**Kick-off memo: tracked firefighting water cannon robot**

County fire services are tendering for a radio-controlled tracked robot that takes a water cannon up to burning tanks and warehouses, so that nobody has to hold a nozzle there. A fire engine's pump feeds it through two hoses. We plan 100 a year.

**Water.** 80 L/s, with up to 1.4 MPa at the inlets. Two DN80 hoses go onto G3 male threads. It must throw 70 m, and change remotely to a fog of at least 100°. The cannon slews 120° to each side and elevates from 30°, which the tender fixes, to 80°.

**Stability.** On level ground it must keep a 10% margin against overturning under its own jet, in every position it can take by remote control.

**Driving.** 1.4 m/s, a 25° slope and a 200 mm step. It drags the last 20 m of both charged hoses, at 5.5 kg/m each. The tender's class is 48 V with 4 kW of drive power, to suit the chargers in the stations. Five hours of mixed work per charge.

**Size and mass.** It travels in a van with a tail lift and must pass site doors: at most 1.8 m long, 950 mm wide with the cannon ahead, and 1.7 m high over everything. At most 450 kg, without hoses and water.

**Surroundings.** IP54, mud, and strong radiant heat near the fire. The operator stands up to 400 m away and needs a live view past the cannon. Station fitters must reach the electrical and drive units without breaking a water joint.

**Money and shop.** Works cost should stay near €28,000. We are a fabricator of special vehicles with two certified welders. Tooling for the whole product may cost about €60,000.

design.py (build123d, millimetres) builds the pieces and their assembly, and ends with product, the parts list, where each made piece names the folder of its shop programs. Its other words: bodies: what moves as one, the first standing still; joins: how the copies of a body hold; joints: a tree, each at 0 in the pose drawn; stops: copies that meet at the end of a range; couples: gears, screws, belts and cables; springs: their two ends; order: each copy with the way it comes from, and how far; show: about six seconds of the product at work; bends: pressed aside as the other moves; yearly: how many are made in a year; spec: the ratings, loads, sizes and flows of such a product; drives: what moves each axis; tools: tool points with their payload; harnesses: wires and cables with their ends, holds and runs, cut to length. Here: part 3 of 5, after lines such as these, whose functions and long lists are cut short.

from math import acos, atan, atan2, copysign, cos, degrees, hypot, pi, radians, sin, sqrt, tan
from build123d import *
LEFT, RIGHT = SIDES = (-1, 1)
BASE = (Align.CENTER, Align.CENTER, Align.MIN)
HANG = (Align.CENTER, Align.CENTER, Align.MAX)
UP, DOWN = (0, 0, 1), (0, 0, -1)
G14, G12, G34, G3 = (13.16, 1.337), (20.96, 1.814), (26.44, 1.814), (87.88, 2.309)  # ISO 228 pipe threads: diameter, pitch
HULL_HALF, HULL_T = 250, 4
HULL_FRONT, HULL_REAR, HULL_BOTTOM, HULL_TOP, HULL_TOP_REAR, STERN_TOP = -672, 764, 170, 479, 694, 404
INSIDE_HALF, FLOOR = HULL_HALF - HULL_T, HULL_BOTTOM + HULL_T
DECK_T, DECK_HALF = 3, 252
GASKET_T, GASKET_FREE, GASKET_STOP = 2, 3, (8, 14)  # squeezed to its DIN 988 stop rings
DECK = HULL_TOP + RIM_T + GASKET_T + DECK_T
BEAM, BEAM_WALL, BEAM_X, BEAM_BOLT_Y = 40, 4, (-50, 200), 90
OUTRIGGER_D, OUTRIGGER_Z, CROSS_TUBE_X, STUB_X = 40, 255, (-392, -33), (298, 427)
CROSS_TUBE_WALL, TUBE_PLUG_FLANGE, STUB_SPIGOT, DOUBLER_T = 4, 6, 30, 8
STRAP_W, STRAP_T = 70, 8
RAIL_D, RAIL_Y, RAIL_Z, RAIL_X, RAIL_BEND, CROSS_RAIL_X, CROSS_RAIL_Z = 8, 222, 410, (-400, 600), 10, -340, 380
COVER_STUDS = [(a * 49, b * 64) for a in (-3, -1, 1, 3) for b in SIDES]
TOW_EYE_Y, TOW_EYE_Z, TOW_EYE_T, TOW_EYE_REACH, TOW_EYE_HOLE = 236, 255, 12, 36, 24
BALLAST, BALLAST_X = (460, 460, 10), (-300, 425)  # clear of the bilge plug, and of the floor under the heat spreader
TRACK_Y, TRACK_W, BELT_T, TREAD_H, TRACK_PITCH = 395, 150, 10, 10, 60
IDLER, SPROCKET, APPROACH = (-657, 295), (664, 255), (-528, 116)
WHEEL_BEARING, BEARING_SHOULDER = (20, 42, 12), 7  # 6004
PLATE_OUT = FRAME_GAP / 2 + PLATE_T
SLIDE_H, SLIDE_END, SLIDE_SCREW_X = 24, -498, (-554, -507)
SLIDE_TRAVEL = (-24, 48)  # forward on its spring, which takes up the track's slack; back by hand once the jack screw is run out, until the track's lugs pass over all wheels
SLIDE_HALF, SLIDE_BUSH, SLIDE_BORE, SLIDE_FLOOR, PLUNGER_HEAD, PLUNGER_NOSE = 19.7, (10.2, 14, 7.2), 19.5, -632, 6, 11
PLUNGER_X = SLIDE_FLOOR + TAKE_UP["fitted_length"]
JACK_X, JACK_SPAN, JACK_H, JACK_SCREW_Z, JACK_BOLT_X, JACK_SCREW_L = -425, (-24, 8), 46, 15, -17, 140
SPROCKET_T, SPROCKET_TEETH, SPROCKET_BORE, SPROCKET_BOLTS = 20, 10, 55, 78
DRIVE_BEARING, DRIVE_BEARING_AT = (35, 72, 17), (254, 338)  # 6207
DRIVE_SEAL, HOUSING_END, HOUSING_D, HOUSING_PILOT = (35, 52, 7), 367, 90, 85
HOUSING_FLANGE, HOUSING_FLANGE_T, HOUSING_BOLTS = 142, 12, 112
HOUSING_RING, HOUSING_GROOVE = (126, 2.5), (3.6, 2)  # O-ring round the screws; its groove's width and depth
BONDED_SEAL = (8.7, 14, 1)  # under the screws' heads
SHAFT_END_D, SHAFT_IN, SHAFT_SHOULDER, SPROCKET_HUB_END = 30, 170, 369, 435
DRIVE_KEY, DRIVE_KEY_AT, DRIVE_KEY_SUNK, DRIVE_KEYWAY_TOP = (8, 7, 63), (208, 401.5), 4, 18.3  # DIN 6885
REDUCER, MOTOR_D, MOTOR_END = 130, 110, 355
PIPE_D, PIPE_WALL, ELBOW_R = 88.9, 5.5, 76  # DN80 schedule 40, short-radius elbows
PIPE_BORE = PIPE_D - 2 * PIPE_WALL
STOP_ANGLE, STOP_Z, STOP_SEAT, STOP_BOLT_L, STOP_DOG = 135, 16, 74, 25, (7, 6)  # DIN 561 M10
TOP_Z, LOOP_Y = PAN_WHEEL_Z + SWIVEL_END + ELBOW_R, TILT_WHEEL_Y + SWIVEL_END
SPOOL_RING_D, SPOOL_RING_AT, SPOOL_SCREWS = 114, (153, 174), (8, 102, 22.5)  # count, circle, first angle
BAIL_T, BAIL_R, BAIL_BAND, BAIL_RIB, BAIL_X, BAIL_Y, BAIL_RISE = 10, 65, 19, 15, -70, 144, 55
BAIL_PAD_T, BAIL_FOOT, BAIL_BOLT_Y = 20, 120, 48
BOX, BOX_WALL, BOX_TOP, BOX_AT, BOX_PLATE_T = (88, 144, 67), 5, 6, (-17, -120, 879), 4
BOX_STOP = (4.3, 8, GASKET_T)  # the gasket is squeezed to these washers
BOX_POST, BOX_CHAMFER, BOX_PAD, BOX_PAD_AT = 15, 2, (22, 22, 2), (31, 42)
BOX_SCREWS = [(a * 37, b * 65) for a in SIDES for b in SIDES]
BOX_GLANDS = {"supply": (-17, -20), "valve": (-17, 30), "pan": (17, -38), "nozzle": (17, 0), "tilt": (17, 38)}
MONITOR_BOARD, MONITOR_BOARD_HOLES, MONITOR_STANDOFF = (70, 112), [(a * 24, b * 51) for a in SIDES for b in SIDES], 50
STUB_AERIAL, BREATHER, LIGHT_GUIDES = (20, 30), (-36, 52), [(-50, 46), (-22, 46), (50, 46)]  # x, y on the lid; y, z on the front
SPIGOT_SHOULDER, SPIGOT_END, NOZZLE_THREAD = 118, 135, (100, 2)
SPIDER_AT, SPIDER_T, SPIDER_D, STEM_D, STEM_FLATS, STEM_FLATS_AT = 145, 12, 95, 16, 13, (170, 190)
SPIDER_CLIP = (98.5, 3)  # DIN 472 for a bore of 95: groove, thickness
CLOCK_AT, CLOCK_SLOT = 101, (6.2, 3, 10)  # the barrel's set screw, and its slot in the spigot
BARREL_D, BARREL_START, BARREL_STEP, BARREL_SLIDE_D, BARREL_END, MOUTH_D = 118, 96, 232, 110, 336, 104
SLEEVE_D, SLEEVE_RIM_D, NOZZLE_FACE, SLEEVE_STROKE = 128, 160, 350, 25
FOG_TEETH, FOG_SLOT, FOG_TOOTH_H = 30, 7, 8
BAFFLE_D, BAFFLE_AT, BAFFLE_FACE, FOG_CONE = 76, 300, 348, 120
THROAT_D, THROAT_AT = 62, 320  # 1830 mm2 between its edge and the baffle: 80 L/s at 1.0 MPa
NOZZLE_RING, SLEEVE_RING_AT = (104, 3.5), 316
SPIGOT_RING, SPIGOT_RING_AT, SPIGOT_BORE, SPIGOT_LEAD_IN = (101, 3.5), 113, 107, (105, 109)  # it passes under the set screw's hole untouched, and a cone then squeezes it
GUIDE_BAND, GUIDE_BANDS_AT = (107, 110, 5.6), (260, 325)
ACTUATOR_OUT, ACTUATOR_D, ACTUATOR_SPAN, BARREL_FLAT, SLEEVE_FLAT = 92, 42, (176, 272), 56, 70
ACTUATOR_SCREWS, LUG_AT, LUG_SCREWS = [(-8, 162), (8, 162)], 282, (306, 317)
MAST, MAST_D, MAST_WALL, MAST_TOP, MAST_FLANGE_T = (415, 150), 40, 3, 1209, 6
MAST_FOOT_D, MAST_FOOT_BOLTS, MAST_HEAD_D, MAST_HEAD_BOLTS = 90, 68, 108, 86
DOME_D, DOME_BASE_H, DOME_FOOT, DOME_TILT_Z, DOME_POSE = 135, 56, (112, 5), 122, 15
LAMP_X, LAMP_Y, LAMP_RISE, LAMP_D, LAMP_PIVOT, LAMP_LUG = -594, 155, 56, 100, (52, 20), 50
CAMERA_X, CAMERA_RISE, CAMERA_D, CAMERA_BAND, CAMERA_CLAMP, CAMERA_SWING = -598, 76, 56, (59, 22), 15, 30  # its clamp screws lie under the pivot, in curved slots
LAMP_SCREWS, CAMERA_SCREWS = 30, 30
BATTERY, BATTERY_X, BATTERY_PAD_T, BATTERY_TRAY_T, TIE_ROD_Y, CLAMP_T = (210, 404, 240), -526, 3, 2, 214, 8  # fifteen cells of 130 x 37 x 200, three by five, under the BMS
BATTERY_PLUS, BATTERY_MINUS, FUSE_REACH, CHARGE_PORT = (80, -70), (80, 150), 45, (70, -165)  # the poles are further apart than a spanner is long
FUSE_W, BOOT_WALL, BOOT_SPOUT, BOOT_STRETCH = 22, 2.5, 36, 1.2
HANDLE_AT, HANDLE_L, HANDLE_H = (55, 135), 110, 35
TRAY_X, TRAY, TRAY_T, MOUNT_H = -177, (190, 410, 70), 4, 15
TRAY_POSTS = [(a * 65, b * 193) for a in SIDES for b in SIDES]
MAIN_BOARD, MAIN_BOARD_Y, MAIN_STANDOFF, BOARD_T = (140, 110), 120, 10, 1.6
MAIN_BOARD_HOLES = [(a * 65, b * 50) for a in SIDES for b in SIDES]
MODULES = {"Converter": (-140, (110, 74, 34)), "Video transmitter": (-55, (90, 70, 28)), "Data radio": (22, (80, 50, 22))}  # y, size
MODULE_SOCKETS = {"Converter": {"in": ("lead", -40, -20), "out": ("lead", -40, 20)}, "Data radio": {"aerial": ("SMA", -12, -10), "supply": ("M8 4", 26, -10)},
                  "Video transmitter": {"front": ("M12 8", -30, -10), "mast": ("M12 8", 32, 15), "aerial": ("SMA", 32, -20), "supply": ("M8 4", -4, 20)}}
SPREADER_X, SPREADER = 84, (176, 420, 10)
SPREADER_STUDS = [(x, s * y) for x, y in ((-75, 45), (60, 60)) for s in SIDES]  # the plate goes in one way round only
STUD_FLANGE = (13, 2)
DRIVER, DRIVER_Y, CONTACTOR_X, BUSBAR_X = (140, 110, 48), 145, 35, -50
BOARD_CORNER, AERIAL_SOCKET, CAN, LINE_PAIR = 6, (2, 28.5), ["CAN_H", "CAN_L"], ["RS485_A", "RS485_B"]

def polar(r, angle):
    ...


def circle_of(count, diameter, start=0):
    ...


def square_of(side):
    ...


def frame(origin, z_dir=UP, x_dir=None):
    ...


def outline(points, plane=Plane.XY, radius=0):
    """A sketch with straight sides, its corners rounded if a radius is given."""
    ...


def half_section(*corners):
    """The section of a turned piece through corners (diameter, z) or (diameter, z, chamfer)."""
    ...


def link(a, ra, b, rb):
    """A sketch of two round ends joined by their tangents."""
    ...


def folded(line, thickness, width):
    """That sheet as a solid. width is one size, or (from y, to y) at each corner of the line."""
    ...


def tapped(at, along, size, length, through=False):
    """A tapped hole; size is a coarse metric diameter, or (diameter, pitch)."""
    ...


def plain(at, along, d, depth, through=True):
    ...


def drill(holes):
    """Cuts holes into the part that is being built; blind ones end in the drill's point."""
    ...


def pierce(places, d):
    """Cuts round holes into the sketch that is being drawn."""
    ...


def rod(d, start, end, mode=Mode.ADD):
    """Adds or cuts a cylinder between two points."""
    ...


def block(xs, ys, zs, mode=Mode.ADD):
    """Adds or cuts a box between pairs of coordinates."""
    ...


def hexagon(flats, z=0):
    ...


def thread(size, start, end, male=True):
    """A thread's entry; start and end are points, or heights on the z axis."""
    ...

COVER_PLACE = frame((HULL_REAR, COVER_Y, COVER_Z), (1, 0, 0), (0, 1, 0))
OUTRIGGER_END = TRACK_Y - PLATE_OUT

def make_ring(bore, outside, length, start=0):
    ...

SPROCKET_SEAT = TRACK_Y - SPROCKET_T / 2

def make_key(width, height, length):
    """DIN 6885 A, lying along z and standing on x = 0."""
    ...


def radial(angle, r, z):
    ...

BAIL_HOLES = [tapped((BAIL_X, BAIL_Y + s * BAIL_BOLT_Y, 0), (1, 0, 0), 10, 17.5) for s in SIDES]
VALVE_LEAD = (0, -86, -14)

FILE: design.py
def make_spray_valve_coil():
    with BuildPart() as coil:
        with BuildSketch(Plane.XZ.offset(58)):
            with Locations((0, 44)):
                RectangleRounded(44, 52, 10)
        extrude(amount=58)
        block((-13, 13), (VALVE_LEAD[1] - 13, VALVE_LEAD[1] + 13), (-6, 30))  # plug and its gland
        rod(15, (0, VALVE_LEAD[1], 0), VALVE_LEAD)
        with Locations(frame((0, -116, 44), (0, -1, 0))):
            add(make_nut(8, 17, 5))
        rod(16, (0, -50, 44), (0, -106, 44), Mode.SUBTRACT)
    return coil.part


def make_gauge():
    with BuildPart() as gauge:
        Cylinder(G14[0] / 2, 10, align=HANG)
        extrude(hexagon(17), 9)
        revolve(half_section((0, 9), (63, 9, 3), (63, 32), (68, 32), (68, 40, 2), (58, 40), (58, 38), (0, 38)), Axis.Z)
    return gauge.part


def make_lifting_bail():
    """An arch with a rib, for a sling. It is bolted on, and comes off to let the spray valve turn."""
    with BuildSketch() as windows:
        Circle(BAIL_R - BAIL_BAND)
        split(bisect_by=Plane.ZX)
        Rectangle(BAIL_RIB, 2 * BAIL_R, mode=Mode.SUBTRACT)
        fillet(windows.vertices(), 5)
    with BuildPart() as bail:
        with BuildSketch():
            RectangleRounded(BAIL_FOOT + 8, 32, 10)
            with Locations((0, BAIL_RISE)):
                Circle(BAIL_R)
                add(windows.sketch, mode=Mode.SUBTRACT)
            pierce([(s * BAIL_BOLT_Y, 0) for s in SIDES], 11)
        extrude(amount=-BAIL_T)
    return bail.part


def bail_pad_blank():
    inner, ring, start, end = -PIPE_D / 2, -SPOOL_RING_D / 2 - 0.2, BAIL_Y - BAIL_FOOT / 2, BAIL_Y + BAIL_FOOT / 2
    with BuildPart() as pad:
        with BuildSketch():
            add(outline([(inner, start), (inner, end), (BAIL_X, end), (BAIL_X, start)], radius=3))
            add(outline([(ring, SPOOL_RING_AT[0] - 0.3), (ring, LOOP_Y + 3), (0, LOOP_Y + 3), (0, SPOOL_RING_AT[0] - 0.3)]), mode=Mode.SUBTRACT)
        extrude(amount=BAIL_PAD_T / 2, both=True)
    return pad.part


def make_bail_pad():
    """Welded along the spool and round its ring. It lifts monitor and pipework, not the robot"""
    with BuildPart() as pad:
        add(bail_pad_blank())
        drill(BAIL_HOLES)
    return pad.part


BOX_HOLES = [tapped((x, y, 0), UP, 4, 12) for x, y in BOX_SCREWS]
BOX_PLATE_HOLES = [tapped((x, y, 0), DOWN, 3, BOX_PLATE_T, True) for x, y in MONITOR_BOARD_HOLES]
AERIAL_HOLE = [tapped((*STUB_AERIAL, BOX[2]), DOWN, 6, BOX_TOP, True)]
BOX_FRONT_HOLES = [tapped((BOX[0] / 2, *BREATHER), (-1, 0, 0), (8, 1), BOX_WALL, True)] + [plain((BOX[0] / 2, *at), (-1, 0, 0), 3, BOX_WALL + 1) for at in LIGHT_GUIDES]


def box_plate_blank(stock):
    with BuildPart() as plate:
        with BuildSketch(Plane.XY.offset(stock)):
            RectangleRounded(*BOX[:2], 5)
            pierce(BOX_SCREWS, 4.5)
            pierce(BOX_GLANDS.values(), 12.4)
            pierce([BOX_GLANDS["supply"]], 16.4)
        extrude(amount=-BOX_PLATE_T - stock)
    return plate.part


def make_box_plate():
    """Its gasket face is milled flat once the stay is welded on."""
    with BuildPart() as plate:
        add(box_plate_blank(0))
        drill(BOX_PLATE_HOLES)
    return plate.part


BOX_STAY_T = 6


def make_box_stay():
    """A gusset from the riser elbow's back along the middle of the box plate; drawn in the monitor's y and z."""
    top, foot, tip = BOX_AT[2] - BOX_PLATE_T, TOP_Z - ELBOW_R, BOX_AT[1] - BOX[1] / 2 + 8
    back = ELBOW_R + sqrt((PIPE_D / 2) ** 2 - (BOX_AT[0] + BOX_STAY_T / 2) ** 2)
    with BuildPart() as stay:
        with BuildSketch():
            add(outline([(-20, foot + 8), (-20, top), (tip, top), (tip, top - 7), (-72, top - 20), (-52, foot + 8)]))
            pierce([(ELBOW_R, foot)], 2 * back + 0.2)
        extrude(amount=BOX_STAY_T / 2, both=True)
    return stay.part


def box_rim():
    with BuildSketch() as room:
        Rectangle(BOX[0] - 2 * BOX_WALL, BOX[1] - 2 * BOX_WALL)
        with Locations(*[(a * BOX[0] / 2, b * BOX[1] / 2) for a in SIDES for b in SIDES]):
            RectangleRounded(2 * BOX_POST, 2 * BOX_POST, 2, mode=Mode.SUBTRACT)
        fillet([v for v in room.vertices() if abs(v.X) > BOX[0] / 2 - BOX_WALL - 0.1 or abs(v.Y) > BOX[1] / 2 - BOX_WALL - 0.1], 7.5)
    with BuildSketch() as rim:
        RectangleRounded(*BOX[:2], 5)
        add(room.sketch, mode=Mode.SUBTRACT)
    return rim.sketch


def make_monitor_box():
    with BuildPart() as box:
        extrude(box_rim(), BOX[2])
        with BuildSketch(Plane.XY.offset(BOX[2])):
            RectangleRounded(*BOX[:2], 5)
        extrude(amount=-BOX_TOP)
        chamfer(box.edges().group_by(Axis.Z)[-1], BOX_CHAMFER)
        with BuildSketch(Plane.YZ.offset(BOX[0] / 2)):
            with Locations(BOX_PAD_AT):
                RectangleRounded(*BOX_PAD[:2], 2)
        extrude(amount=BOX_PAD[2])
        drill(BOX_HOLES + AERIAL_HOLE + BOX_FRONT_HOLES)
    return box.part


def make_box_gasket():  # closed-cell sponge
    with BuildPart() as gasket:
        with BuildSketch():
            add(box_rim())
            pierce(BOX_SCREWS, BOX_STOP[1] + 0.2)
        extrude(amount=GASKET_FREE / 2, both=True)
    return gasket.part


def make_board(size, holes):
    with BuildPart() as board:
        with BuildSketch():
            RectangleRounded(*size, BOARD_CORNER)
            pierce(holes, 3.2)
        extrude(amount=BOARD_T)
    return board.part


def make_monitor_board():
    return make_board(MONITOR_BOARD, MONITOR_BOARD_HOLES)


def make_breather():
    with BuildPart() as breather:
        extrude(hexagon(12), 3)
        revolve(half_section((0, -5), (8, -5), (8, 0), (10, 0), (10, 8, 1.5), (0, 8)), Axis.Z)
    return breather.part


def make_light_guide():
    with BuildPart() as guide:
        revolve(half_section((0, -8), (2.9, -8, 0.4), (2.9, 0), (6, 0), (6, 2, 1.2), (0, 2)), Axis.Z)
    return guide.part


def make_stub_aerial():
    with BuildPart() as aerial:
        revolve(half_section((0, -BOX_TOP), (6, -BOX_TOP), (6, 0), (12, 0), (12, 14), (9, 18), (8, 58, 2), (0, 58)), Axis.Z)
    return aerial.part


# ---------------------------------------------------------------- nozzle: z along the jet, the actuator on the +x side

SPIGOT_THREAD = [thread(NOZZLE_THREAD, SPIGOT_END, SPIGOT_SHOULDER + 4)]
BARREL_THREAD = [thread(NOZZLE_THREAD, SPIGOT_SHOULDER + 2, SPIGOT_END - 1, False)]
BARREL_HOLES = [tapped((BARREL_FLAT, y, z), (-1, 0, 0), 5, 9) for y, z in ACTUATOR_SCREWS] + [tapped((BARREL_D / 2, 0, CLOCK_AT), (-1, 0, 0), 6, 5, True)]
SLEEVE_HOLES = [tapped((SLEEVE_FLAT, 0, z), (-1, 0, 0), 5, 8.5) for z in LUG_SCREWS]  # blind, in the thick rim: the bore passes over the O-ring
STEM_START = SPIDER_AT + SPIDER_T
STEM_THREADS = [thread(12, SPIDER_AT - 17, STEM_START - 3), thread(12, BAFFLE_AT + 20, BAFFLE_AT + 3)]
BAFFLE_HOLE = [tapped((0, 0, BAFFLE_AT), UP, 12, 24)]
BAFFLE_SPANNER_HOLE = [plain(*radial(90, BAFFLE_D / 2, (BARREL_END + BAFFLE_FACE) / 2), 5, 6, False)]  # for a DIN 1810 B hook spanner
LUG_T, LUG_WIDTH, LUG_END = 5, 36, LUG_SCREWS[1] + 8
LUG_LINE = [(SLEEVE_FLAT, LUG_END), (SLEEVE_FLAT, LUG_AT), (ACTUATOR_OUT + 12, LUG_AT)]
ACTUATOR_LEAD, ACTUATOR_FOOT = (ACTUATOR_OUT, 0, ACTUATOR_SPAN[0] - 8), (155, 220)


NOZZLE_RUN, SPIGOT_RUN = (bore - 0.25 for bore in (BARREL_SLIDE_D, SPIGOT_BORE))


def nozzle_groove(root, start, width, land=NOZZLE_RUN):
    return [(land, start), (root, start), (root, start + width), (land, start + width)]


def ring_groove(ring, at, land):
    """The corners of a groove for one of the nozzle's O-rings, which it squeezes by a seventh."""
    return nozzle_groove(ring[0], at - 2.4, 4.8, land)


def make_nozzle_spigot():
    (d, pitch), head = NOZZLE_THREAD, BARREL_START - 3
    with BuildPart() as spigot:
        revolve(half_section((PIPE_BORE, ELBOW_R), (PIPE_D, ELBOW_R, 1), (PIPE_D, head), (NOZZLE_RUN, head, 1), (NOZZLE_RUN, SPIGOT_LEAD_IN[0] - pitch), (SPIGOT_RUN, SPIGOT_LEAD_IN[1] - pitch),
                             *ring_groove(SPIGOT_RING, SPIGOT_RING_AT, SPIGOT_RUN), (SPIGOT_RUN, SPIGOT_SHOULDER, 0.5),
                             (d - 3, SPIGOT_SHOULDER), (d - 3, SPIGOT_SHOULDER + 4), (d, SPIGOT_SHOULDER + 4), (d, SPIGOT_END, 1.5), (PIPE_BORE, SPIGOT_END)), Axis.Z)
        with Locations((BARREL_SLIDE_D / 2 - CLOCK_SLOT[1], 0, CLOCK_AT)):
            add(make_key(*CLOCK_SLOT), mode=Mode.SUBTRACT)
    return spigot.part

def make_barrel():
    """It is screwed home by hand and back until its set screw finds the spigot's slot, with the actuator at the side."""
    d, seat, clip = NOZZLE_THREAD[0], SPIDER_D + 0.4, SPIDER_AT - SPIDER_CLIP[1] - 0.15
    bands = [nozzle_groove(GUIDE_BAND[0], at, GUIDE_BAND[2]) for at in GUIDE_BANDS_AT]
    with BuildPart() as barrel:
        revolve(half_section((BARREL_SLIDE_D, BARREL_START, 1.2), (BARREL_D, BARREL_START, 1), (BARREL_D, BARREL_STEP, 0.5), (NOZZLE_RUN, BARREL_STEP), *bands[0],
                             *ring_groove(NOZZLE_RING, SLEEVE_RING_AT, NOZZLE_RUN), *bands[1], (NOZZLE_RUN, BARREL_END, 1), (MOUTH_D, BARREL_END), (THROAT_D, THROAT_AT), (THROAT_D, THROAT_AT - 36), (PIPE_BORE, THROAT_AT - 66),
                             (PIPE_BORE, STEM_START), (seat, STEM_START), (seat, SPIDER_AT), (SPIDER_CLIP[0], SPIDER_AT), (SPIDER_CLIP[0], clip), (seat, clip), (seat, SPIGOT_END + 3),
                             (d + 0.6, SPIGOT_END + 3), (d + 0.6, SPIGOT_END - 1), (d, SPIGOT_END - 1), (d, SPIGOT_SHOULDER + 2), (SPIGOT_BORE, SPIGOT_SHOULDER + 2),
                             (SPIGOT_BORE, SPIGOT_LEAD_IN[1]), (BARREL_SLIDE_D, SPIGOT_LEAD_IN[0])), Axis.Z)
        block((BARREL_FLAT, BARREL_D), (-30, 30), (ACTUATOR_FOOT[0] - 1, ACTUATOR_FOOT[1] + 1), Mode.SUBTRACT)
        drill(BARREL_HOLES)
    return barrel.part


def make_pattern_sleeve():
    """Drawn back, its teeth break the baffle's cone of water into fog; run forward, its bore turns the cone into a jet."""
    root = NOZZLE_FACE - FOG_TOOTH_H
    with BuildPart() as sleeve:
        revolve(half_section((BARREL_SLIDE_D, BARREL_STEP, 1), (SLEEVE_D, BARREL_STEP, 2), (SLEEVE_D, NOZZLE_FACE - 58), (SLEEVE_RIM_D, NOZZLE_FACE - 38), (SLEEVE_RIM_D, NOZZLE_FACE, 2), (138, NOZZLE_FACE),
                             (128, root), (120, root), (BARREL_SLIDE_D, BARREL_END)), Axis.Z)
        with Locations((0, 0, root)):
            with PolarLocations(SLEEVE_RIM_D / 2 - 8, FOG_TEETH):
                Box(24, FOG_SLOT, FOG_TOOTH_H, align=BASE, mode=Mode.SUBTRACT)
        block((SLEEVE_FLAT, SLEEVE_D), (-SLEEVE_D, SLEEVE_D), (LUG_AT, LUG_END + 1), Mode.SUBTRACT)
        drill(SLEEVE_HOLES)
    return sleeve.part


def make_spider(stock=0):
    """Three vanes carry the baffle's stem and straighten the stream. It is faced to fit between the barrel's shoulder and the circlip"""
    with BuildPart() as spider:
        with BuildSketch():
            Circle(SPIDER_D / 2)
            Circle(PIPE_BORE / 2, mode=Mode.SUBTRACT)
            Circle(14)
            with PolarLocations(26, 3):
                Rectangle(34, 8)
            pierce([(0, 0)], 12.5)
        extrude(amount=SPIDER_T + stock)
    return spider.part


def make_baffle_stem():
    with BuildPart() as stem:
        revolve(half_section((0, SPIDER_AT - 17), (12, SPIDER_AT - 17, 1.2), (12, STEM_START - 3), (9.5, STEM_START - 3), (9.5, STEM_START), (STEM_D, STEM_START), (STEM_D, BAFFLE_AT),
                             (9.5, BAFFLE_AT), (9.5, BAFFLE_AT + 3), (12, BAFFLE_AT + 3), (12, BAFFLE_AT + 20, 1.2), (0, BAFFLE_AT + 20)), Axis.Z)
        for side in SIDES:
            block((side * STEM_FLATS / 2, side * STEM_D), (-STEM_D, STEM_D), STEM_FLATS_AT, Mode.SUBTRACT)
    return stem.part


def make_baffle():
    neck = 26
    with BuildPart() as baffle:
        revolve(half_section((0, BAFFLE_AT), (20, BAFFLE_AT), (neck, BARREL_END - (BAFFLE_D - neck) / 2 / tan(radians(FOG_CONE / 2))), (BAFFLE_D, BARREL_END),
                             (BAFFLE_D, BAFFLE_FACE, 1), (0, BAFFLE_FACE)), Axis.Z)
        drill(BAFFLE_HOLE + BAFFLE_SPANNER_HOLE)
    return baffle.part


def make_sleeve_lug():
    with BuildPart() as lug:
        add(folded(LUG_LINE, LUG_T, LUG_WIDTH))
        drill([plain((SLEEVE_FLAT, 0, z), (1, 0, 0), 5.5, LUG_T) for z in LUG_SCREWS] + [plain((ACTUATOR_OUT, 0, LUG_AT), UP, 6.6, LUG_T)])
    return lug.part


def make_actuator():
    start, end = ACTUATOR_SPAN
    with BuildPart() as actuator:
        rod(ACTUATOR_D, (ACTUATOR_OUT, 0, start), (ACTUATOR_OUT, 0, end))
        rod(12, ACTUATOR_LEAD, (ACTUATOR_OUT, 0, start))
        block((BARREL_FLAT, BARREL_FLAT + 5), (-15, 15), ACTUATOR_FOOT)
        block((BARREL_FLAT, ACTUATOR_OUT), (-10, 10), (start + 2, ACTUATOR_FOOT[1]))
        drill([plain((BARREL_FLAT, y, z), (1, 0, 0), 5.5, 5) for y, z in ACTUATOR_SCREWS])
        rod(14.1, (ACTUATOR_OUT, 0, end - 60), (ACTUATOR_OUT, 0, end), Mode.SUBTRACT)
    return actuator.part


ROD_HOLE = [tapped((ACTUATOR_OUT, 0, LUG_AT), DOWN, 6, 16)]


def make_actuator_rod():
    with BuildPart() as ram:
        rod(14, (ACTUATOR_OUT, 0, ACTUATOR_SPAN[1] - 60), (ACTUATOR_OUT, 0, LUG_AT))
        drill(ROD_HOLE)
    return ram.part


# ---------------------------------------------------------------- mast, cameras, lamps, beacon and aerials

MAST_L = MAST_TOP - DECK - 2 * MAST_FLANGE_T
DOME_HOLES = [tapped((x, y, 0), UP, 5, 10) for x, y in circle_of(4, MAST_HEAD_BOLTS, 45)]
BRACKET_T, CAMERA_LUG = 3, CAMERA_D + 4
LAMP_HOLES = [tapped((LAMP_PIVOT[0], s * LAMP_LUG / 2, LAMP_PIVOT[1] - LAMP_RISE), (0, -s, 0), 6, 14) for s in SIDES]
CAMERA_HOLES = [tapped((0, s * CAMERA_LUG / 2, z), (0, -s, 0), 6, 12) for s in SIDES for z in (0, -CAMERA_CLAMP)]
LAMP_ENTRIES, CAMERA_LEAD = [(48, -s * 25, 4) for s in SIDES], (88, 0, 0)


def make_mast():
    return make_ring(MAST_D - 2 * MAST_WALL, MAST_D, MAST_L)


def mast_flange(d, bolts, hole):
    with BuildPart() as flange:
        with BuildSketch():
            Circle(d / 2)
            pierce([(0, 0)], 24)
            pierce(circle_of(4, bolts, 45), hole)
        extrude(amount=MAST_FLANGE_T)
    return flange.part


def make_mast_foot():
    return mast_flange(MAST_FOOT_D, MAST_FOOT_BOLTS, 7)


def make_mast_head():
    return mast_flange(MAST_HEAD_D, MAST_HEAD_BOLTS, 6)


def make_dome_base():
    with BuildPart() as base:
        revolve(half_section((0, 0), (DOME_FOOT[0], 0), DOME_FOOT, (DOME_D, DOME_FOOT[1], 2), (DOME_D - 3, DOME_BASE_H - 4), (DOME_D - 8, DOME_BASE_H),
                             (40.1, DOME_BASE_H), (40.1, DOME_BASE_H - 25), (0, DOME_BASE_H - 25)), Axis.Z)
        drill(DOME_HOLES)
    return base.part


def make_dome_yoke():
    r = DOME_D / 2 - 5
    with BuildPart() as yoke:
        with BuildSketch(Plane.XZ) as section:
            Polygon((0, DOME_BASE_H + 0.1), (r, DOME_BASE_H + 0.1), (r - 3, DOME_TILT_Z + 50), (0, DOME_TILT_Z + 50), align=None)
            fillet(section.vertices().sort_by_distance((r, DOME_TILT_Z + 50))[0], 42)
        revolve(axis=Axis.Z)
        block((-r, r), (-31, 31), (DOME_BASE_H + 10, 2 * DOME_TILT_Z), Mode.SUBTRACT)
        rod(40, (0, 0, DOME_BASE_H - 24.9), (0, 0, DOME_BASE_H + 1))
        rod(16.1, (0, -42, DOME_TILT_Z), (0, 42, DOME_TILT_Z), Mode.SUBTRACT)
    return yoke.part


def make_dome_head():
    """The tilting drum, with the zoom lens and, above it, the lamp; it looks along -x."""
    with BuildPart() as head:
        rod(106, (0, -30.8, 0), (0, 30.8, 0))
        fillet(head.edges().filter_by(GeomType.CIRCLE), 8)
        rod(16, (0, -41.9, 0), (0, 41.9, 0))
        for d, z, front in ((44, -12, -50), (34, 42, -42)):
            rod(d, (0, 0, z), (front, 0, z))
            rod(d - 8, (front + 3, 0, z), (front - 10, 0, z), Mode.SUBTRACT)
    return head.part


def bracket_line(inside, height):
    half = inside / 2 + BRACKET_T
    return [(-half, height), (-half, 0), (half, 0), (half, height)]


LAMP_FORK_LINE = bracket_line(LAMP_LUG, LAMP_PIVOT[1] + 11)
CAMERA_CHEEK_LINE = [(0.2, 0), *bracket_line(CAMERA_LUG, CAMERA_RISE + 11)[2:]]


def make_lamp_bracket():
    with BuildPart() as bracket:
        add(folded(LAMP_FORK_LINE, BRACKET_T, [(-w / 2, w / 2) for w in (22, 30, 30, 22)]))
        rod(6.6, (-LAMP_LUG, 0, LAMP_PIVOT[1]), (LAMP_LUG, 0, LAMP_PIVOT[1]), Mode.SUBTRACT)
        drill([plain((s * LAMP_SCREWS / 2, 0, 0), UP, 5.5, BRACKET_T) for s in SIDES])
    return bracket.part


def make_camera_bracket():
    """One of two cheeks."""
    with BuildPart() as bracket:
        add(folded(CAMERA_CHEEK_LINE, BRACKET_T, [(-w / 2, w / 2) for w in (56, 56, 40)]))
        rod(6.6, (0, 0, CAMERA_RISE), (CAMERA_LUG, 0, CAMERA_RISE), Mode.SUBTRACT)
        with BuildSketch(Plane.YZ):
            SlotArc(Edge.make_circle(CAMERA_CLAMP, Plane((0, CAMERA_RISE, 0)), 270 - CAMERA_SWING, 270 + CAMERA_SWING), 6.6)
        extrude(amount=CAMERA_LUG, mode=Mode.SUBTRACT)
        drill([plain((x, y, 0), UP, 5.5, BRACKET_T) for x, y in square_of(CAMERA_SCREWS) if x > 0])
    return bracket.part


def make_lamp():
    """A round LED work lamp, its lens at x = 0."""
    with BuildPart() as shell:
        revolve(half_section((0, 15), (LAMP_D - 20, 15), (LAMP_D - 20, 3), (LAMP_D - 16, 0), (LAMP_D, 0, 3), (LAMP_D, 14), (LAMP_D - 4, 14), (LAMP_D - 6, 34, 2), (46, 36), (42, 58, 3), (0, 58)), Axis.Z)
        for angle in range(75, 286, 30):  # cooling fins
            fin = Plane((0, 0, 0), x_dir=(*polar(1, angle), 0), z_dir=(*polar(1, angle - 90), 0))
            extrude(outline([(18, 30), (45, 30), (42, 46), (30, 56), (18, 56)], fin), 1.5, both=True)
        with Locations((0, 0, 14)):  # ribs round the shell
            with PolarLocations(LAMP_D / 2 - 3, 24, 7.5):
                Box(5, 3, 18, align=BASE)
    with BuildPart() as lamp:
        add(shell.part, rotation=(0, 90, 0))
        block((30, LAMP_PIVOT[0] + 10), (-LAMP_LUG / 2, LAMP_LUG / 2), (LAMP_PIVOT[1] - LAMP_RISE - 10, -18))
        rod(12, *LAMP_ENTRIES)
        drill(LAMP_HOLES)
    return lamp.part


def make_lamp_reflector():
    with BuildPart() as reflector:
        rod(LAMP_D - 20, (0, 0, 3), (0, 0, 15))
        with Locations(*[(x, y, 3) for x, y in circle_of(6, 50) + [(0, 0)]]):
            Cone(11.5, 4, 9, align=BASE, mode=Mode.SUBTRACT)
    return reflector.part


def make_disc(d, length, start=0):
    with BuildPart() as disc:
        rod(d, (0, 0, start), (0, 0, start + length))
    return disc.part


def make_front_camera():
    with BuildPart() as barrel:
        revolve(half_section((0, -32), (36, -32), (38, -36), (CAMERA_D + 2, -36, 2), (CAMERA_D + 2, -22), (CAMERA_D, -22), (CAMERA_D, 36, 4), (26, 36), (26, 56, 1), (20, 56), (20, CAMERA_LEAD[0], 2), (0, CAMERA_LEAD[0])), Axis.Z)
    with BuildPart() as camera:
        add(barrel.part, rotation=(0, 90, 0))
        rod(CAMERA_BAND[0], (-CAMERA_BAND[1] / 2, 0, 0), (CAMERA_BAND[1] / 2, 0, 0))
        extrude(Plane.XZ * link((0, 0), 10, (0, -CAMERA_CLAMP), 8), CAMERA_LUG / 2, both=True)
        with Locations(Rot(35, 0, 0) * Pos(0, 0, CAMERA_BAND[0] / 2 - 3)):  # the band's screw
            add(make_cap_screw(5, 4))
        drill(CAMERA_HOLES)
    return camera.part


PANEL_STUD = [(0, -14), (16, -14, 0.8), (16, 0)]  # M16 x 1.5 through the deck


def make_aerial(height, coil):
    with BuildPart() as aerial:
        revolve(half_section(*PANEL_STUD, (28, 0), (28, 12), (25, 14), (25, 62, 4), (11, 62), (11, 105), (7, 110), (7, 165), (3.5, 170), (3.5, coil - 28), (11, coil - 24), (11, coil + 24),
                             (2.5, coil + 28), (2.5, height), (0, height)), Axis.Z)
    return aerial.part


def make_beacon_base():
    with BuildPart() as base:
        revolve(half_section(*PANEL_STUD, (72, 0), (72, 86, 2), (0, 86)), Axis.Z)
    return base.part


def make_beacon_lens():
    with BuildPart() as lens:
        rod(68, (0, 0, 86), (0, 0, 156))
        fillet(lens.edges().sort_by(Axis.Z)[-1], 26)
    return lens.part


# ---------------------------------------------------------------- battery and electrics

BATTERY_TRAY_LINE = bracket_line(BATTERY[0] + 2, 35)
TRAY_LINE = [(-TRAY[0] / 2, TRAY[2]), (-TRAY[0] / 2, 0), (TRAY[0] / 2, 0), (TRAY[0] / 2, TRAY[2])]
MODULE_SCREWS = [(s * (size[0] / 2 + 7), y + s * (size[1] / 2 - 7)) for y, size in MODULES.values() for s in SIDES]
TRAY_HOLES = ([tapped((x, y, TRAY_T), DOWN, 4, TRAY_T, True) for x, y in MODULE_SCREWS]
              + [tapped((x, y + MAIN_BOARD_Y, TRAY_T), DOWN, 3, TRAY_T, True) for x, y in MAIN_BOARD_HOLES])
DRIVER_FEET = [(a * (DRIVER[0] / 2 + 7), b * (DRIVER[1] / 2 - 8)) for a in SIDES for b in SIDES]
SPREADER_SCREWS = [(x, y + s * DRIVER_Y) for s in SIDES for x, y in DRIVER_FEET] + [(CONTACTOR_X, s * 38) for s in SIDES] + [(BUSBAR_X, s * 66) for s in SIDES]
SPREADER_HOLES = [tapped((x, y, SPREADER[2]), DOWN, 5, SPREADER[2], True) for x, y in SPREADER_SCREWS]
FOOT_T, STUD_BOSS, RING_T, FUSE_BAR_T, SOCKET_H = 4, 5, 2, 3, 10
CONTACTOR_H, COIL_LEAD, BUSBAR_H, FUSE_HOLDER_DEPTH, ISOLATOR_DEPTH = 60, (-29, 0, 40), 45, 44, 44
DRIVER_SOCKETS = {"bus": (-55, 38), "motor": (22, 38)}
STUDS = {"Battery": (8, {"plus": BATTERY_PLUS, "minus": BATTERY_MINUS}, BATTERY[2], 1), "Main fuse": (8, {"out": (0, -FUSE_REACH)}, 10, 1),  # thread, places, face, way
         "Isolator": (8, {"in": (-17, 0), "out": (17, 0)}, -ISOLATOR_DEPTH, -1), "Contactor": (8, {"in": (15, 0), "out": (-15, 0)}, CONTACTOR_H, 1),
         "Busbar": (8, {"left": (0, -45), "battery": (0, -15), "converter": (0, 15), "right": (0, 45)}, BUSBAR_H, 1),
         "Motor driver": (6, {"B+": (0, 0), "B-": (-35, 0), "U": (52, -26), "V": (52, 0), "W": (52, 26)}, DRIVER[2], 1)}


def studs(name):
    """Adds a unit's terminal studs, on insulating bosses."""
    d, places, z, way = STUDS[name]
    for x, y in places.values():
        rod(2.2 * d, (x, y, z), (x, y, z + way * STUD_BOSS))
        rod(d, (x, y, z), (x, y, z + way * (STUD_BOSS + 2 * d)))


def stud_threads(name):
    d, places, z, way = STUDS[name]
    return [thread(d, (x, y, z + way * STUD_BOSS), (x, y, z + way * (STUD_BOSS + 2 * d))) for x, y in places.values()]


def make_battery():
    with BuildPart() as battery:
        Box(*BATTERY, align=BASE)
        fillet(battery.edges().filter_by(Axis.Z), 8)
        studs("Battery")
        for side in SIDES:  # two lifting handles, one each side of the clamp
            x, ends, top = side * HANDLE_AT[0], [side * HANDLE_AT[1] + s * HANDLE_L / 2 for s in SIDES], BATTERY[2] + HANDLE_H
            rod(10, (x, ends[0], top), (x, ends[1], top))
            for y in ends:
                block((x - 7, x + 7), (y - 2, y + 2), (BATTERY[2], top + 6))
        block((CHARGE_PORT[0] - 30, CHARGE_PORT[0]), (CHARGE_PORT[1] - 14, CHARGE_PORT[1] + 14), (BATTERY[2], BATTERY[2] + 16))
    return battery.part


def make_fuse():
    """A terminal fuse block: a copper bar on the battery's stud, with the cube fuse and its own stud."""
    half = FUSE_W / 2
    with BuildPart() as fuse:
        block((-half, half), (-FUSE_REACH - half, half), (0, FUSE_BAR_T))
        block((-half, half), (-FUSE_REACH - half, -FUSE_REACH + half), (-STUD_BOSS, 10))
        studs("Main fuse")
        drill([plain((0, 0, 0), UP, 8.4, FUSE_BAR_T)])
    return fuse.part


def boot_spout(y, half, top):
    """Adds the part of a boot that covers a cable lug; it is open below."""
    block((half / 2, BOOT_SPOUT), (y - half - BOOT_WALL, y + half + BOOT_WALL), (-1, top + BOOT_WALL))
    block((0, BOOT_SPOUT), (y - half, y + half), (-1, top), Mode.SUBTRACT)


def make_fuse_boot():
    """Pushed over the fuse block, it covers the bar and both studs."""
    half, top = (FUSE_W - BOOT_STRETCH) / 2, 32
    with BuildPart() as boot:
        block((-half - BOOT_WALL, half + BOOT_WALL), (-FUSE_REACH - half - BOOT_WALL, half + BOOT_WALL), (-STUD_BOSS, top + BOOT_WALL))
        boot_spout(-FUSE_REACH, half, top)
        block((-half, half), (-FUSE_REACH - half, half), (-STUD_BOSS, top), Mode.SUBTRACT)
    return boot.part


def make_terminal_boot():
    """Pushed over the stud's insulating boss."""
    bore, top = 2.2 * STUDS["Battery"][0] - BOOT_STRETCH, 18
    with BuildPart() as boot:
        rod(bore + 2 * BOOT_WALL, (0, 0, -STUD_BOSS), (0, 0, top + BOOT_WALL))
        boot_spout(0, 7, 14)
        rod(bore, (0, 0, -STUD_BOSS), (0, 0, top), Mode.SUBTRACT)
    return boot.part


def make_battery_tray():
    with BuildPart() as tray:
        add(folded(BATTERY_TRAY_LINE, BATTERY_TRAY_T, BATTERY[1] - 20))
    return tray.part


def make_battery_pad():
    with BuildPart() as pad:
        with BuildSketch():
            RectangleRounded(BATTERY[0] - 6, BATTERY[1] - 24, 8)
        extrude(amount=BATTERY_PAD_T)
    return pad.part


def make_battery_clamp():
    with BuildPart() as clamp:
        with BuildSketch():
            RectangleRounded(36, 2 * TIE_ROD_Y + 20, 6)
            pierce([(0, s * TIE_ROD_Y) for s in SIDES], 7)
        extrude(amount=CLAMP_T)
    return clamp.part


def make_control_tray():
    with BuildPart() as tray:
        add(folded(TRAY_LINE, TRAY_T, TRAY[1]))
        drill([plain((x, y, 0), UP, 6.6, TRAY_T) for x, y in TRAY_POSTS] + TRAY_HOLES)
    return tray.part


def make_main_board():
    return make_board(MAIN_BOARD, MAIN_BOARD_HOLES)


def make_module(name):
    """A finned case with a foot at each end and its sockets on top."""
    length, width, height = MODULES[name][1]
    with BuildPart() as module:
        Box(length + 28, width, FOOT_T, align=BASE)
        Box(length, width, height, align=BASE)
        with Locations(*[(0, y, height) for y in range(10 - width // 2, width // 2 - 9, 10)]):
            Box(length, 5, 4, align=HANG, mode=Mode.SUBTRACT)
        for by, x, y in MODULE_SOCKETS[name].values():
            rod(8 if by == "SMA" else 14, (x, y, height - 4), (x, y, height + SOCKET_H))
        drill([plain((s * (length / 2 + 7), s * (width / 2 - 7), 0), UP, 4.5, FOOT_T) for s in SIDES])
    return module.part


def make_heat_spreader():
    """Bedded on the hull's floor in thermal paste, it sheds the drivers' heat through the steel."""
    with BuildPart() as spreader:
        with BuildSketch():
            RectangleRounded(*SPREADER[:2], 6)
            for x, y in SPREADER_STUDS:  # open slots round the studs' flanges
                SlotCenterPoint((copysign(SPREADER[0] / 2, x), y), (x, y), STUD_FLANGE[0] + 1, mode=Mode.SUBTRACT)
        extrude(amount=SPREADER[2])
        drill(SPREADER_HOLES)
    return spreader.part


def make_motor_driver():
    with BuildPart() as driver:
        Box(DRIVER[0] + 28, DRIVER[1], FOOT_T, align=BASE)
        Box(*DRIVER, align=BASE)
        studs("Motor driver")
        for x, y in DRIVER_SOCKETS.values():
            rod(16, (x, y, DRIVER[2]), (x, y, DRIVER[2] + SOCKET_H))
        drill([plain((x, y, 0), UP, 5.5, FOOT_T) for x, y in DRIVER_FEET])
    return driver.part


def make_contactor():
    with BuildPart() as contactor:
        with BuildSketch():
            SlotOverall(92, 24, rotation=90)
            pierce([(0, -38), (0, 38)], 5.5)
        extrude(amount=FOOT_T)
        Cylinder(29, CONTACTOR_H, align=BASE)
        studs("Contactor")
    return contactor.part


def make_fuse_holder():
    """Its screw cap stands outside the hull."""
    with BuildPart() as holder:
        revolve(half_section((0, -FUSE_HOLDER_DEPTH), (19, -FUSE_HOLDER_DEPTH, 1), (19, -16), (22, -16), (22, 0), (30, 0), (30, 4), (25, 4), (25, 20, 2), (0, 20)), Axis.Z)
    return holder.part


def make_busbar():
    with BuildPart() as busbar:
        Box(26, 146, FOOT_T, align=BASE)
        Box(26, 116, BUSBAR_H, align=BASE)
        studs("Busbar")
        drill([plain((0, s * 66, 0), UP, 5.5, FOOT_T) for s in SIDES])
    return busbar.part


def make_isolator():
    """The switch lies behind the panel; its neck passes through."""
    with BuildPart() as isolator:
        block((-30, 30), (-24, 24), (-ISOLATOR_DEPTH, -HULL_T))
        rod(22, (0, 0, -HULL_T), (0, 0, 14))
        rod(10, (0, 0, 14), (0, 0, 24))
        studs("Isolator")
    return isolator.part


def make_isolator_key():
    with BuildPart() as key:
        rod(20, (0, 0, 14), (0, 0, 30))
        block((-24, 24), (-4, 4), (24, 42))
        rod(10, (0, 0, 14), (0, 0, 24), Mode.SUBTRACT)
    return key.part


def make_charging_socket():
    with BuildPart() as socket:
        revolve(half_section((0, -28), (24, -28, 1), (24, 0), (34, 0), (34, 4), (30, 4), (30, 20, 2), (0, 20)), Axis.Z)
    return socket.part


def make_stop_button():
    with BuildPart() as button:
        revolve(half_section((0, -40), (20, -40), (20, -16), (22, -16), (22, 0), (30, 0), (30, 10), (22, 10), (22, 18), (40, 18), (40, 31, 5), (0, 31)), Axis.Z)
    return button.part


# ---------------------------------------------------------------- standard parts

CAP_HEADS = {3: (5.5, 2.5), 4: (7, 3), 5: (8.5, 4), 6: (10, 5), 8: (13, 6), 12: (18, 10)}  # ISO 4762: head, key
BUTTON_HEADS = {5: (9.5, 3), 6: (10.5, 4), 8: (14, 5), 10: (17.5, 6)}  # ISO 7380: head, key
HEX_HEADS = {5: (8, 3.5), 10: (16, 6.4), 12: (18, 7.5), G14[0]: (19, 8)}  # ISO 4017: flats, height


def make_cap_screw(d, length):
    head, key = CAP_HEADS[d]
    with BuildPart() as screw:
        revolve(half_section((0, -length), (d, -length, d / 12), (d, 0), (head, 0), (head, d, d / 10), (0, d)), Axis.Z)
        extrude(hexagon(key, d), -0.6 * d, mode=Mode.SUBTRACT)
    return screw.part


def make_button_screw(d, length):
    head, key = BUTTON_HEADS[d]
    with BuildPart() as screw:
        with BuildSketch(Plane.XZ):
            with BuildLine():
                Polyline((0.4 * d, 0.55 * d), (0, 0.55 * d), (0, -length), (d / 2, -length), (d / 2, 0), (head / 2, 0), (head / 2, 0.1 * d))
                RadiusArc((0.4 * d, 0.55 * d), (head / 2, 0.1 * d), d)
            make_face()
        revolve(axis=Axis.Z)
        extrude(hexagon(key, 0.55 * d), -0.35 * d, mode=Mode.SUBTRACT)
    return screw.part


def make_hex_bolt(d, length):
    with BuildPart() as bolt:
        Cylinder(d / 2, length, align=HANG)
        extrude(hexagon(HEX_HEADS[d][0]), HEX_HEADS[d][1])
    return bolt.part


def make_set_screw(d, length):
    with BuildPart() as screw:
        Cylinder(d / 2, length, align=HANG)
        extrude(hexagon(d / 2), -0.4 * length, mode=Mode.SUBTRACT)
    return screw.part


def make_nut(d, flats, height, flange=0):
    with BuildPart() as nut:
        extrude(hexagon(flats), height)
        if flange:
            revolve(half_section((0, 0), (flange, 0), (flange, 0.15 * d), (flats - 1, 0.3 * d), (0, 0.3 * d)), Axis.Z)
        Cylinder(d / 2, height, align=BASE, mode=Mode.SUBTRACT)
    return nut.part


def make_lock_nut(d, flats, metal, height):
    """ISO 7040, with its nylon collar."""
    with BuildPart() as nut:
        extrude(hexagon(flats), metal)
        revolve(half_section((0, metal), (0.94 * flats, metal), (0.8 * flats, height), (0, height)), Axis.Z)
        Cylinder(d / 2, height, align=BASE, mode=Mode.SUBTRACT)
    return nut.part


def make_bearing(bore, outside, width):
    """The inner and the outer ring."""
    between = bore + 0.32 * (outside - bore)
    return make_ring(bore, between, width), make_ring(between + 0.1, outside, width)


def make_o_ring(bore, cord):
    with BuildPart() as ring:
        Torus((bore + cord) / 2, cord / 2)
    return ring.part


def make_stop_bolt():
    d, length = STOP_DOG
    with BuildPart() as bolt:
        add(make_hex_bolt(10, STOP_BOLT_L - length))
        Cylinder(d / 2, STOP_BOLT_L, align=HANG)
    return bolt.part


def make_circlip(groove, thickness):
    with BuildPart() as clip:
        add(make_ring(groove - 11, groove, thickness, -thickness))
        block((0, groove), (-8, 8), (-5, 5), Mode.SUBTRACT)
    return clip.part


def make_guide_band():
    with BuildPart() as band:
        add(make_ring(*GUIDE_BAND))
        block((-1.5, 1.5), (0, GUIDE_BAND[1]), (0, GUIDE_BAND[2]), Mode.SUBTRACT)
    return band.part


def make_grease_nipple():
    with BuildPart() as nipple:
        revolve(half_section((0, -5.5), (6, -5.5), (6, 0), (4.5, 3), (4.5, 6), (6.5, 7.5), (4, 10.5), (0, 10.5)), Axis.Z)
        extrude(hexagon(7), 3)
    return nipple.part


GLAND_H, CLIP_T, CLIP_EYE = 20, 1.6, (13, 0, 4.8)
PANEL_SOCKET_H, BOX_SOCKET_DEPTH, PEDESTAL_SOCKET_DEPTH = 10, 10, 26


def make_cable_clip():
    x, _, z = CLIP_EYE
    with BuildPart() as clip:
        block((0, x), (-4.5, 4.5), (0, CLIP_T))
        rod(9, (0, 0, 0), (0, 0, CLIP_T))
        rod(2 * z - 0.2, (x, -4.5, z), (x, 4.5, z))
        rod(6.4, (x, -4.5, z), (x, 4.5, z), Mode.SUBTRACT)
        drill([plain((0, 0, 0), UP, 5.3, CLIP_T)])
    return clip.part


def make_gland():
    """M12 x 1.5, for cables to 6.5."""
    with BuildPart() as gland:
        revolve(half_section((0, -8), (12, -8), (12, 0), (12, 6), (15, 6), (15, GLAND_H, 2.5), (0, GLAND_H)), Axis.Z)
        extrude(hexagon(15), 4)
        rod(6.6, (0, 0, -8), (0, 0, GLAND_H), Mode.SUBTRACT)
    return gland.part


def make_panel_socket(behind):
    """M12, in a hole for M16 x 1.5; it reaches so far behind the panel's face."""
    with BuildPart() as socket:
        revolve(half_section((0, -behind), (12, -behind), (12, -9), (16, -9, 0.8), (16, 0), (12, 0), (12, PANEL_SOCKET_H), (0, PANEL_SOCKET_H)), Axis.Z)
        extrude(hexagon(19), 4)
    return socket.part


def make_standoff(length):
    with BuildPart() as standoff:
        extrude(hexagon(5.5), length)
        Cylinder(1.5, 6, align=HANG)
        rod(3, (0, 0, length - 7), (0, 0, length), Mode.SUBTRACT)
    return standoff.part


def make_weld_stud(length):
    flange, height = STUD_FLANGE
    with BuildPart() as stud:
        revolve(half_section((0, 0), (flange, 0), (flange, height), (6, height), (6, length, 0.5), (0, length)), Axis.Z)
    return stud.part


def make_hull_vent():
    with BuildPart() as vent:
        revolve(half_section((0, -10), (24, -10, 1), (24, 0), (28, 0), (28, 16, 2), (0, 16)), Axis.Z)
        extrude(hexagon(30), 5)
    return vent.part


def make_rubber_mount():
    with BuildPart() as mount:
        Cylinder(10, MOUNT_H, align=BASE)
        Cylinder(3, 10, align=HANG)
        rod(6, (0, 0, MOUNT_H - 9), (0, 0, MOUNT_H), Mode.SUBTRACT)
    return mount.part


# ---------------------------------------------------------------- where the copies stand, in the order of assembly
# Threads without a lock nut are set with thread locker, which also seals those that pass through deck and rim; pipe threads are set with sealant.
# Service: the hatch opens on fuse and battery, and behind them the control tray; the rear cover on the brake releases, the isolator and the deck's plugs.
# The converter's fuse unscrews from outside. With the hatch off, the pedestal slides forward from under the monitor and bares the service covers over drivers,
# contactor and busbar, and the four support bolts; only for a track motor are monitor and pipework lifted off by the bail, and the deck after them.

PLACES, BODIES, JOINS, JOINTS, ORDER = {}, {"frame": []}, [], [], []
COUPLES, DRIVES, STOP_PAIRS, SPRINGS, BENDS = [], [], [], [], []
BENCH = [ORDER]  # the steps of what is being built: the robot, or a sub-assembly of it
LAST = {}  # the copies after which hull, deck, pedestal, battery and hatch are wired
FLIP = Rot(180, 0, 0)


def point(place, local=(0, 0, 0)):
    return [round(v, 3) for v in (place * Pos(*local)).position]


def heading(place, local=UP):
    return [round(v, 6) for v in (place * Pos(*local)).position - place.position]


def copy_of(name, place, body="frame"):
    PLACES.setdefault(name, []).append(place)
    BODIES.setdefault(body, []).append(f"{name}-{len(PLACES[name])}")
    return BODIES[body][-1]


def place_of(copy):
    name, number = copy.rsplit("-", 1)
    return PLACES[name][int(number) - 1]


def step(copies, way=None, travel=80, **words):
    BENCH[-1].append({"put": copies, **({} if way is None else {"from": list(way), "travel": travel}), **words})
    return copies


def fit(name, places, way=None, travel=80, body="frame", **words):
    """Puts copies in. Unless a way is given, each comes in along its own z axis."""
    names, batches = [], {}
    for place in places if isinstance(places, list) else [places]:
        names.append(copy_of(name, place, body))
        batches.setdefault(tuple(way or heading(place)), []).append(names[-1])
    for along, batch in batches.items():
        step(batch, None if "path" in words or "in_place" in words else along, travel, **words)
    return names


def join(copies, others, how):
    JOINS.extend([a, b, how] for a in copies for b in others)


def begin():
    BENCH.append([])


def finish(name, way=None, travel=80, **words):
    """Ends a sub-assembly and puts it in."""
    ORDER.append({"group": name, "steps": BENCH.pop()})
    step(["@" + name], way, travel, **words)


def hinge(name, on, place, axis=None, **words):
    JOINTS.append({"name": name, "type": "hinge", "on": on, "moves": name, "at": point(place), "axis": axis or heading(place), **words})


def fit_bearing(name, place, turning, fixed, way=None, travel=60):
    return step([copy_of(name + " inner ring", place, turning), copy_of(name + " outer ring", place, fixed)], way or heading(place), travel)


def fit_gland(place, wall, body="frame"):
    return fit("Cable gland", place, travel=15, body=body) + fit("Gland nut", place * Pos(0, 0, -wall) * FLIP, travel=12, body=body)


def sideways(side, at, out=0):
    """A place at (x, z), so far out from the robot's middle, whose z axis points outward."""
    return frame((at[0], side * out, at[1]), (0, side, 0), (1, 0, 0))


def side_view(y, at=(0, 0)):
    """For pieces that are drawn in x and z."""
    return frame((at[0], y, at[1]), (0, -1, 0), (1, 0, 0))


def end_view(x, z=0):
    """For pieces that are drawn in y and z."""
    return frame((x, 0, z), (1, 0, 0), (0, 1, 0))


def both_ends(place, out=0):
    return [place * Pos(0, 0, out), place * FLIP * Pos(0, 0, out)]


def weld_hull():
    belly = fit("Belly", Location())
    join(fit("Ballast plate", [Pos(x, 0, HULL_BOTTOM) for x in BALLAST_X], DOWN), belly, "weld")
    sides = [fit("Hull side", side_view(s * (HULL_HALF - HULL_T / 2)), (0, s, 0))[0] for s in SIDES]
    join(sides, belly, "weld")
    posts = [(BATTERY_X, s * TIE_ROD_Y) for s in SIDES] + [(TRAY_X + x, y) for x, y in TRAY_POSTS]
    join(belly, fit("Long weld stud", [Pos(SPREADER_X + x, y, FLOOR) for x, y in SPREADER_STUDS], UP, 320) + fit("Weld stud", [COVER_PLACE * Pos(*at) for at in COVER_STUDS])
         + fit("Tow eye", [side_view(s * TOW_EYE_Y, (HULL_REAR, TOW_EYE_Z)) for s in SIDES], (1, 0, 0)), "weld")
    join(fit("Floor post", [Pos(x, y, FLOOR) for x, y in posts], UP, 320) + fit("Battery tray", Pos(BATTERY_X, 0, FLOOR), UP, 320), belly, "weld")
    for x in CROSS_TUBE_X:
        tube = fit("Cross tube", side_view(0, (x, OUTRIGGER_Z)), travel=700)
        join(tube, sides + fit("Tube plug", [sideways(s, (x, OUTRIGGER_Z), OUTRIGGER_END) for s in SIDES]), "weld")
    join(fit("Cross rail", side_view(0, (CROSS_RAIL_X, CROSS_RAIL_Z)), UP), sides, "weld")
    for s, wall in zip(SIDES, sides):
        doubler = fit("Doubler", side_view(s * (HULL_HALF + DOUBLER_T / 2), (0, OUTRIGGER_Z)), (0, s, 0))
        join(doubler, [wall], "weld")
        for x in STUB_X:
            strap = fit("Wall strap", side_view(s * (INSIDE_HALF - STRAP_T / 2), (x, 0)), (0, -s, 0))
            join(strap, [wall], "weld")
            join(fit("Outrigger", sideways(s, (x, OUTRIGGER_Z), OUTRIGGER_END)), doubler + strap, "weld")
        join(fit("Cable rail", frame((0, s * RAIL_Y, RAIL_Z), (0, 0, s), (1, 0, 0)), UP), [wall], "weld")
    for x in BEAM_X:
        beam = fit("Beam", Pos(x, 0, HULL_TOP - BEAM / 2))
        join(beam, sides + fit("Beam boss", [Pos(x, s * BEAM_BOLT_Y, DECK - DECK_T) for s in SIDES]), "weld")
    join(fit("Rim", Pos(0, 0, HULL_TOP)), sides + belly, "weld")


def motor_place(side):
    return side_view(side * (INSIDE_HALF - REDUCER / 2), SPROCKET)

def fit_drive(side, name):
    axis, out, inward, body = sideways(side, SPROCKET), (0, side, 0), (0, -side, 0), name + " drive"
    motor = step([copy_of("Drive motor", motor_place(side)), copy_of("Drive motor output", motor_place(side), body)], path=[[0, -60 * side, 0], [-75, 0, 0], [0, 0, 330]])
    begin()
    shaft = fit("Drive shaft", axis, body=body)
    bearings = [fit_bearing("Drive bearing", axis * Pos(0, 0, z), body, "frame", way, 110) for z, way in zip(DRIVE_BEARING_AT, (inward, out))]
    housing = fit("Drive housing", axis, travel=190)
    for inner, outer in bearings:
        JOINS.extend([[inner, shaft[0], "press"], [outer, housing[0], "press"]])
    fit("Circlip", axis * Pos(0, 0, DRIVE_BEARING_AT[0]), inward, 100)
    join(fit("Shaft seal", axis * Pos(0, 0, HOUSING_END - DRIVE_SEAL[2])), housing, "press")
    fit("Housing O-ring", axis * Pos(0, 0, HULL_HALF + HOUSING_GROOVE[1] / 2), inward, 100)
    fit("Drive key", [axis * Pos(SHAFT_END_D / 2 - DRIVE_KEY_SUNK, 0, z) for z in DRIVE_KEY_AT], (1, 0, 0), body=body)
    finish(name + " final drive", out, 110)
    seats = [axis * Pos(x, y, HULL_HALF + HOUSING_FLANGE_T) for x, y in circle_of(6, HOUSING_BOLTS)]
    fit("Bonded seal", seats)
    fit("Housing screw", [seat * Pos(0, 0, BONDED_SEAL[2]) for seat in seats])
    fit("Sprocket hub", axis, body=body)
    begin()
    sprocket = fit("Sprocket", side_view(side * TRACK_Y, SPROCKET), body=body)
    join(fit("Sprocket ring", both_ends(side_view(side * TRACK_Y, SPROCKET), SPROCKET_T), body=body), sprocket, "weld")
    finish(name + " sprocket", out)
    fit("Sprocket screw", [axis * Pos(x, y, SPROCKET_SEAT + SPROCKET_T) for x, y in circle_of(6, SPROCKET_BOLTS)], body=body)
    fit("End washer", axis * Pos(0, 0, SPROCKET_HUB_END), body=body)
    join(fit("End bolt", axis * Pos(0, 0, SPROCKET_HUB_END + 4), body=body), shaft, "glue")  # thread locker, which a spanner undoes; the keys carry the torque
    hinge(body, "frame", side_view(side * TRACK_Y, SPROCKET))
    DRIVES.append({"joint": body, "by": motor, "rated": 167, "peak": 330, "speed": 960, "brake": True})
    return sprocket[0]


def press_bearings(place, hub, turning, fixed):
    first, second = both_ends(place, BEARING_SHOULDER)
    rings = [fit_bearing("Wheel bearing", first, turning, fixed)]
    fit("Bearing spacer", place, heading(second), body=turning)
    rings.append(fit_bearing("Wheel bearing", second, turning, fixed))
    join([outer for _, outer in rings], hub, "press")
    hinge(turning, fixed, place)
    return place, turning, [inner for inner, _ in rings]


def fit_idler_slide(side, name):
    """The idler's slide with its take-up spring, and the jack that backs them. Gives the idler's bearings, and the slide's body."""
    y, out, body = side * TRACK_Y, (0, side, 0), name + " take-up"
    on_axis = lambda x: end_view(x, IDLER[1]) * Pos(y, 0)
    foot = on_axis(SLIDE_FLOOR)
    begin()
    slide = fit("Idler slide", side_view(y, IDLER), body=body)
    JOINTS.append({"name": body, "type": "slide", "on": "frame", "moves": body, "at": point(on_axis(SLIDE_SCREW_X[0])), "axis": [-1, 0, 0], "range": [0, -SLIDE_TRAVEL[0]]})
    bearings = press_bearings(side_view(y, IDLER), slide, name + " idler", body)
    spring = fit("Take-up spring", foot, travel=150)
    STOP_PAIRS.append({"joint": body, "at": 0, "between": slide + fit("Plunger", on_axis(PLUNGER_X), travel=150)})
    SPRINGS.append({"copy": spring[0], "from": ["frame", point(on_axis(PLUNGER_X))], "to": [body, point(foot)]})
    begin()
    fit("Jack screw", on_axis(PLUNGER_X + PLUNGER_HEAD + JACK_SCREW_L))
    fit("Jack nut", on_axis(JACK_X + JACK_SPAN[1]), (-1, 0, 0), JACK_SCREW_L)
    fit("Jack block", side_view(y, (JACK_X, IDLER[1])), (-1, 0, 0), JACK_SCREW_L)
    finish(name + " jack", (1, 0, 0))
    finish(body, out)
    return bearings, body


def fit_slide_guides(places, body):
    bushes = fit("Slide bush", [place * Pos(0, 0, SLIDE_HALF - PLATE_OUT) for place in places], body=body)
    for screw, bush in zip(("Slide screw", "Frame screw"), bushes):  # the rear one is longer, and reaches into the plunger's way
        fit(screw, place_of(bush) * Pos(0, 0, SLIDE_BUSH[2]), body=body)
    return bushes
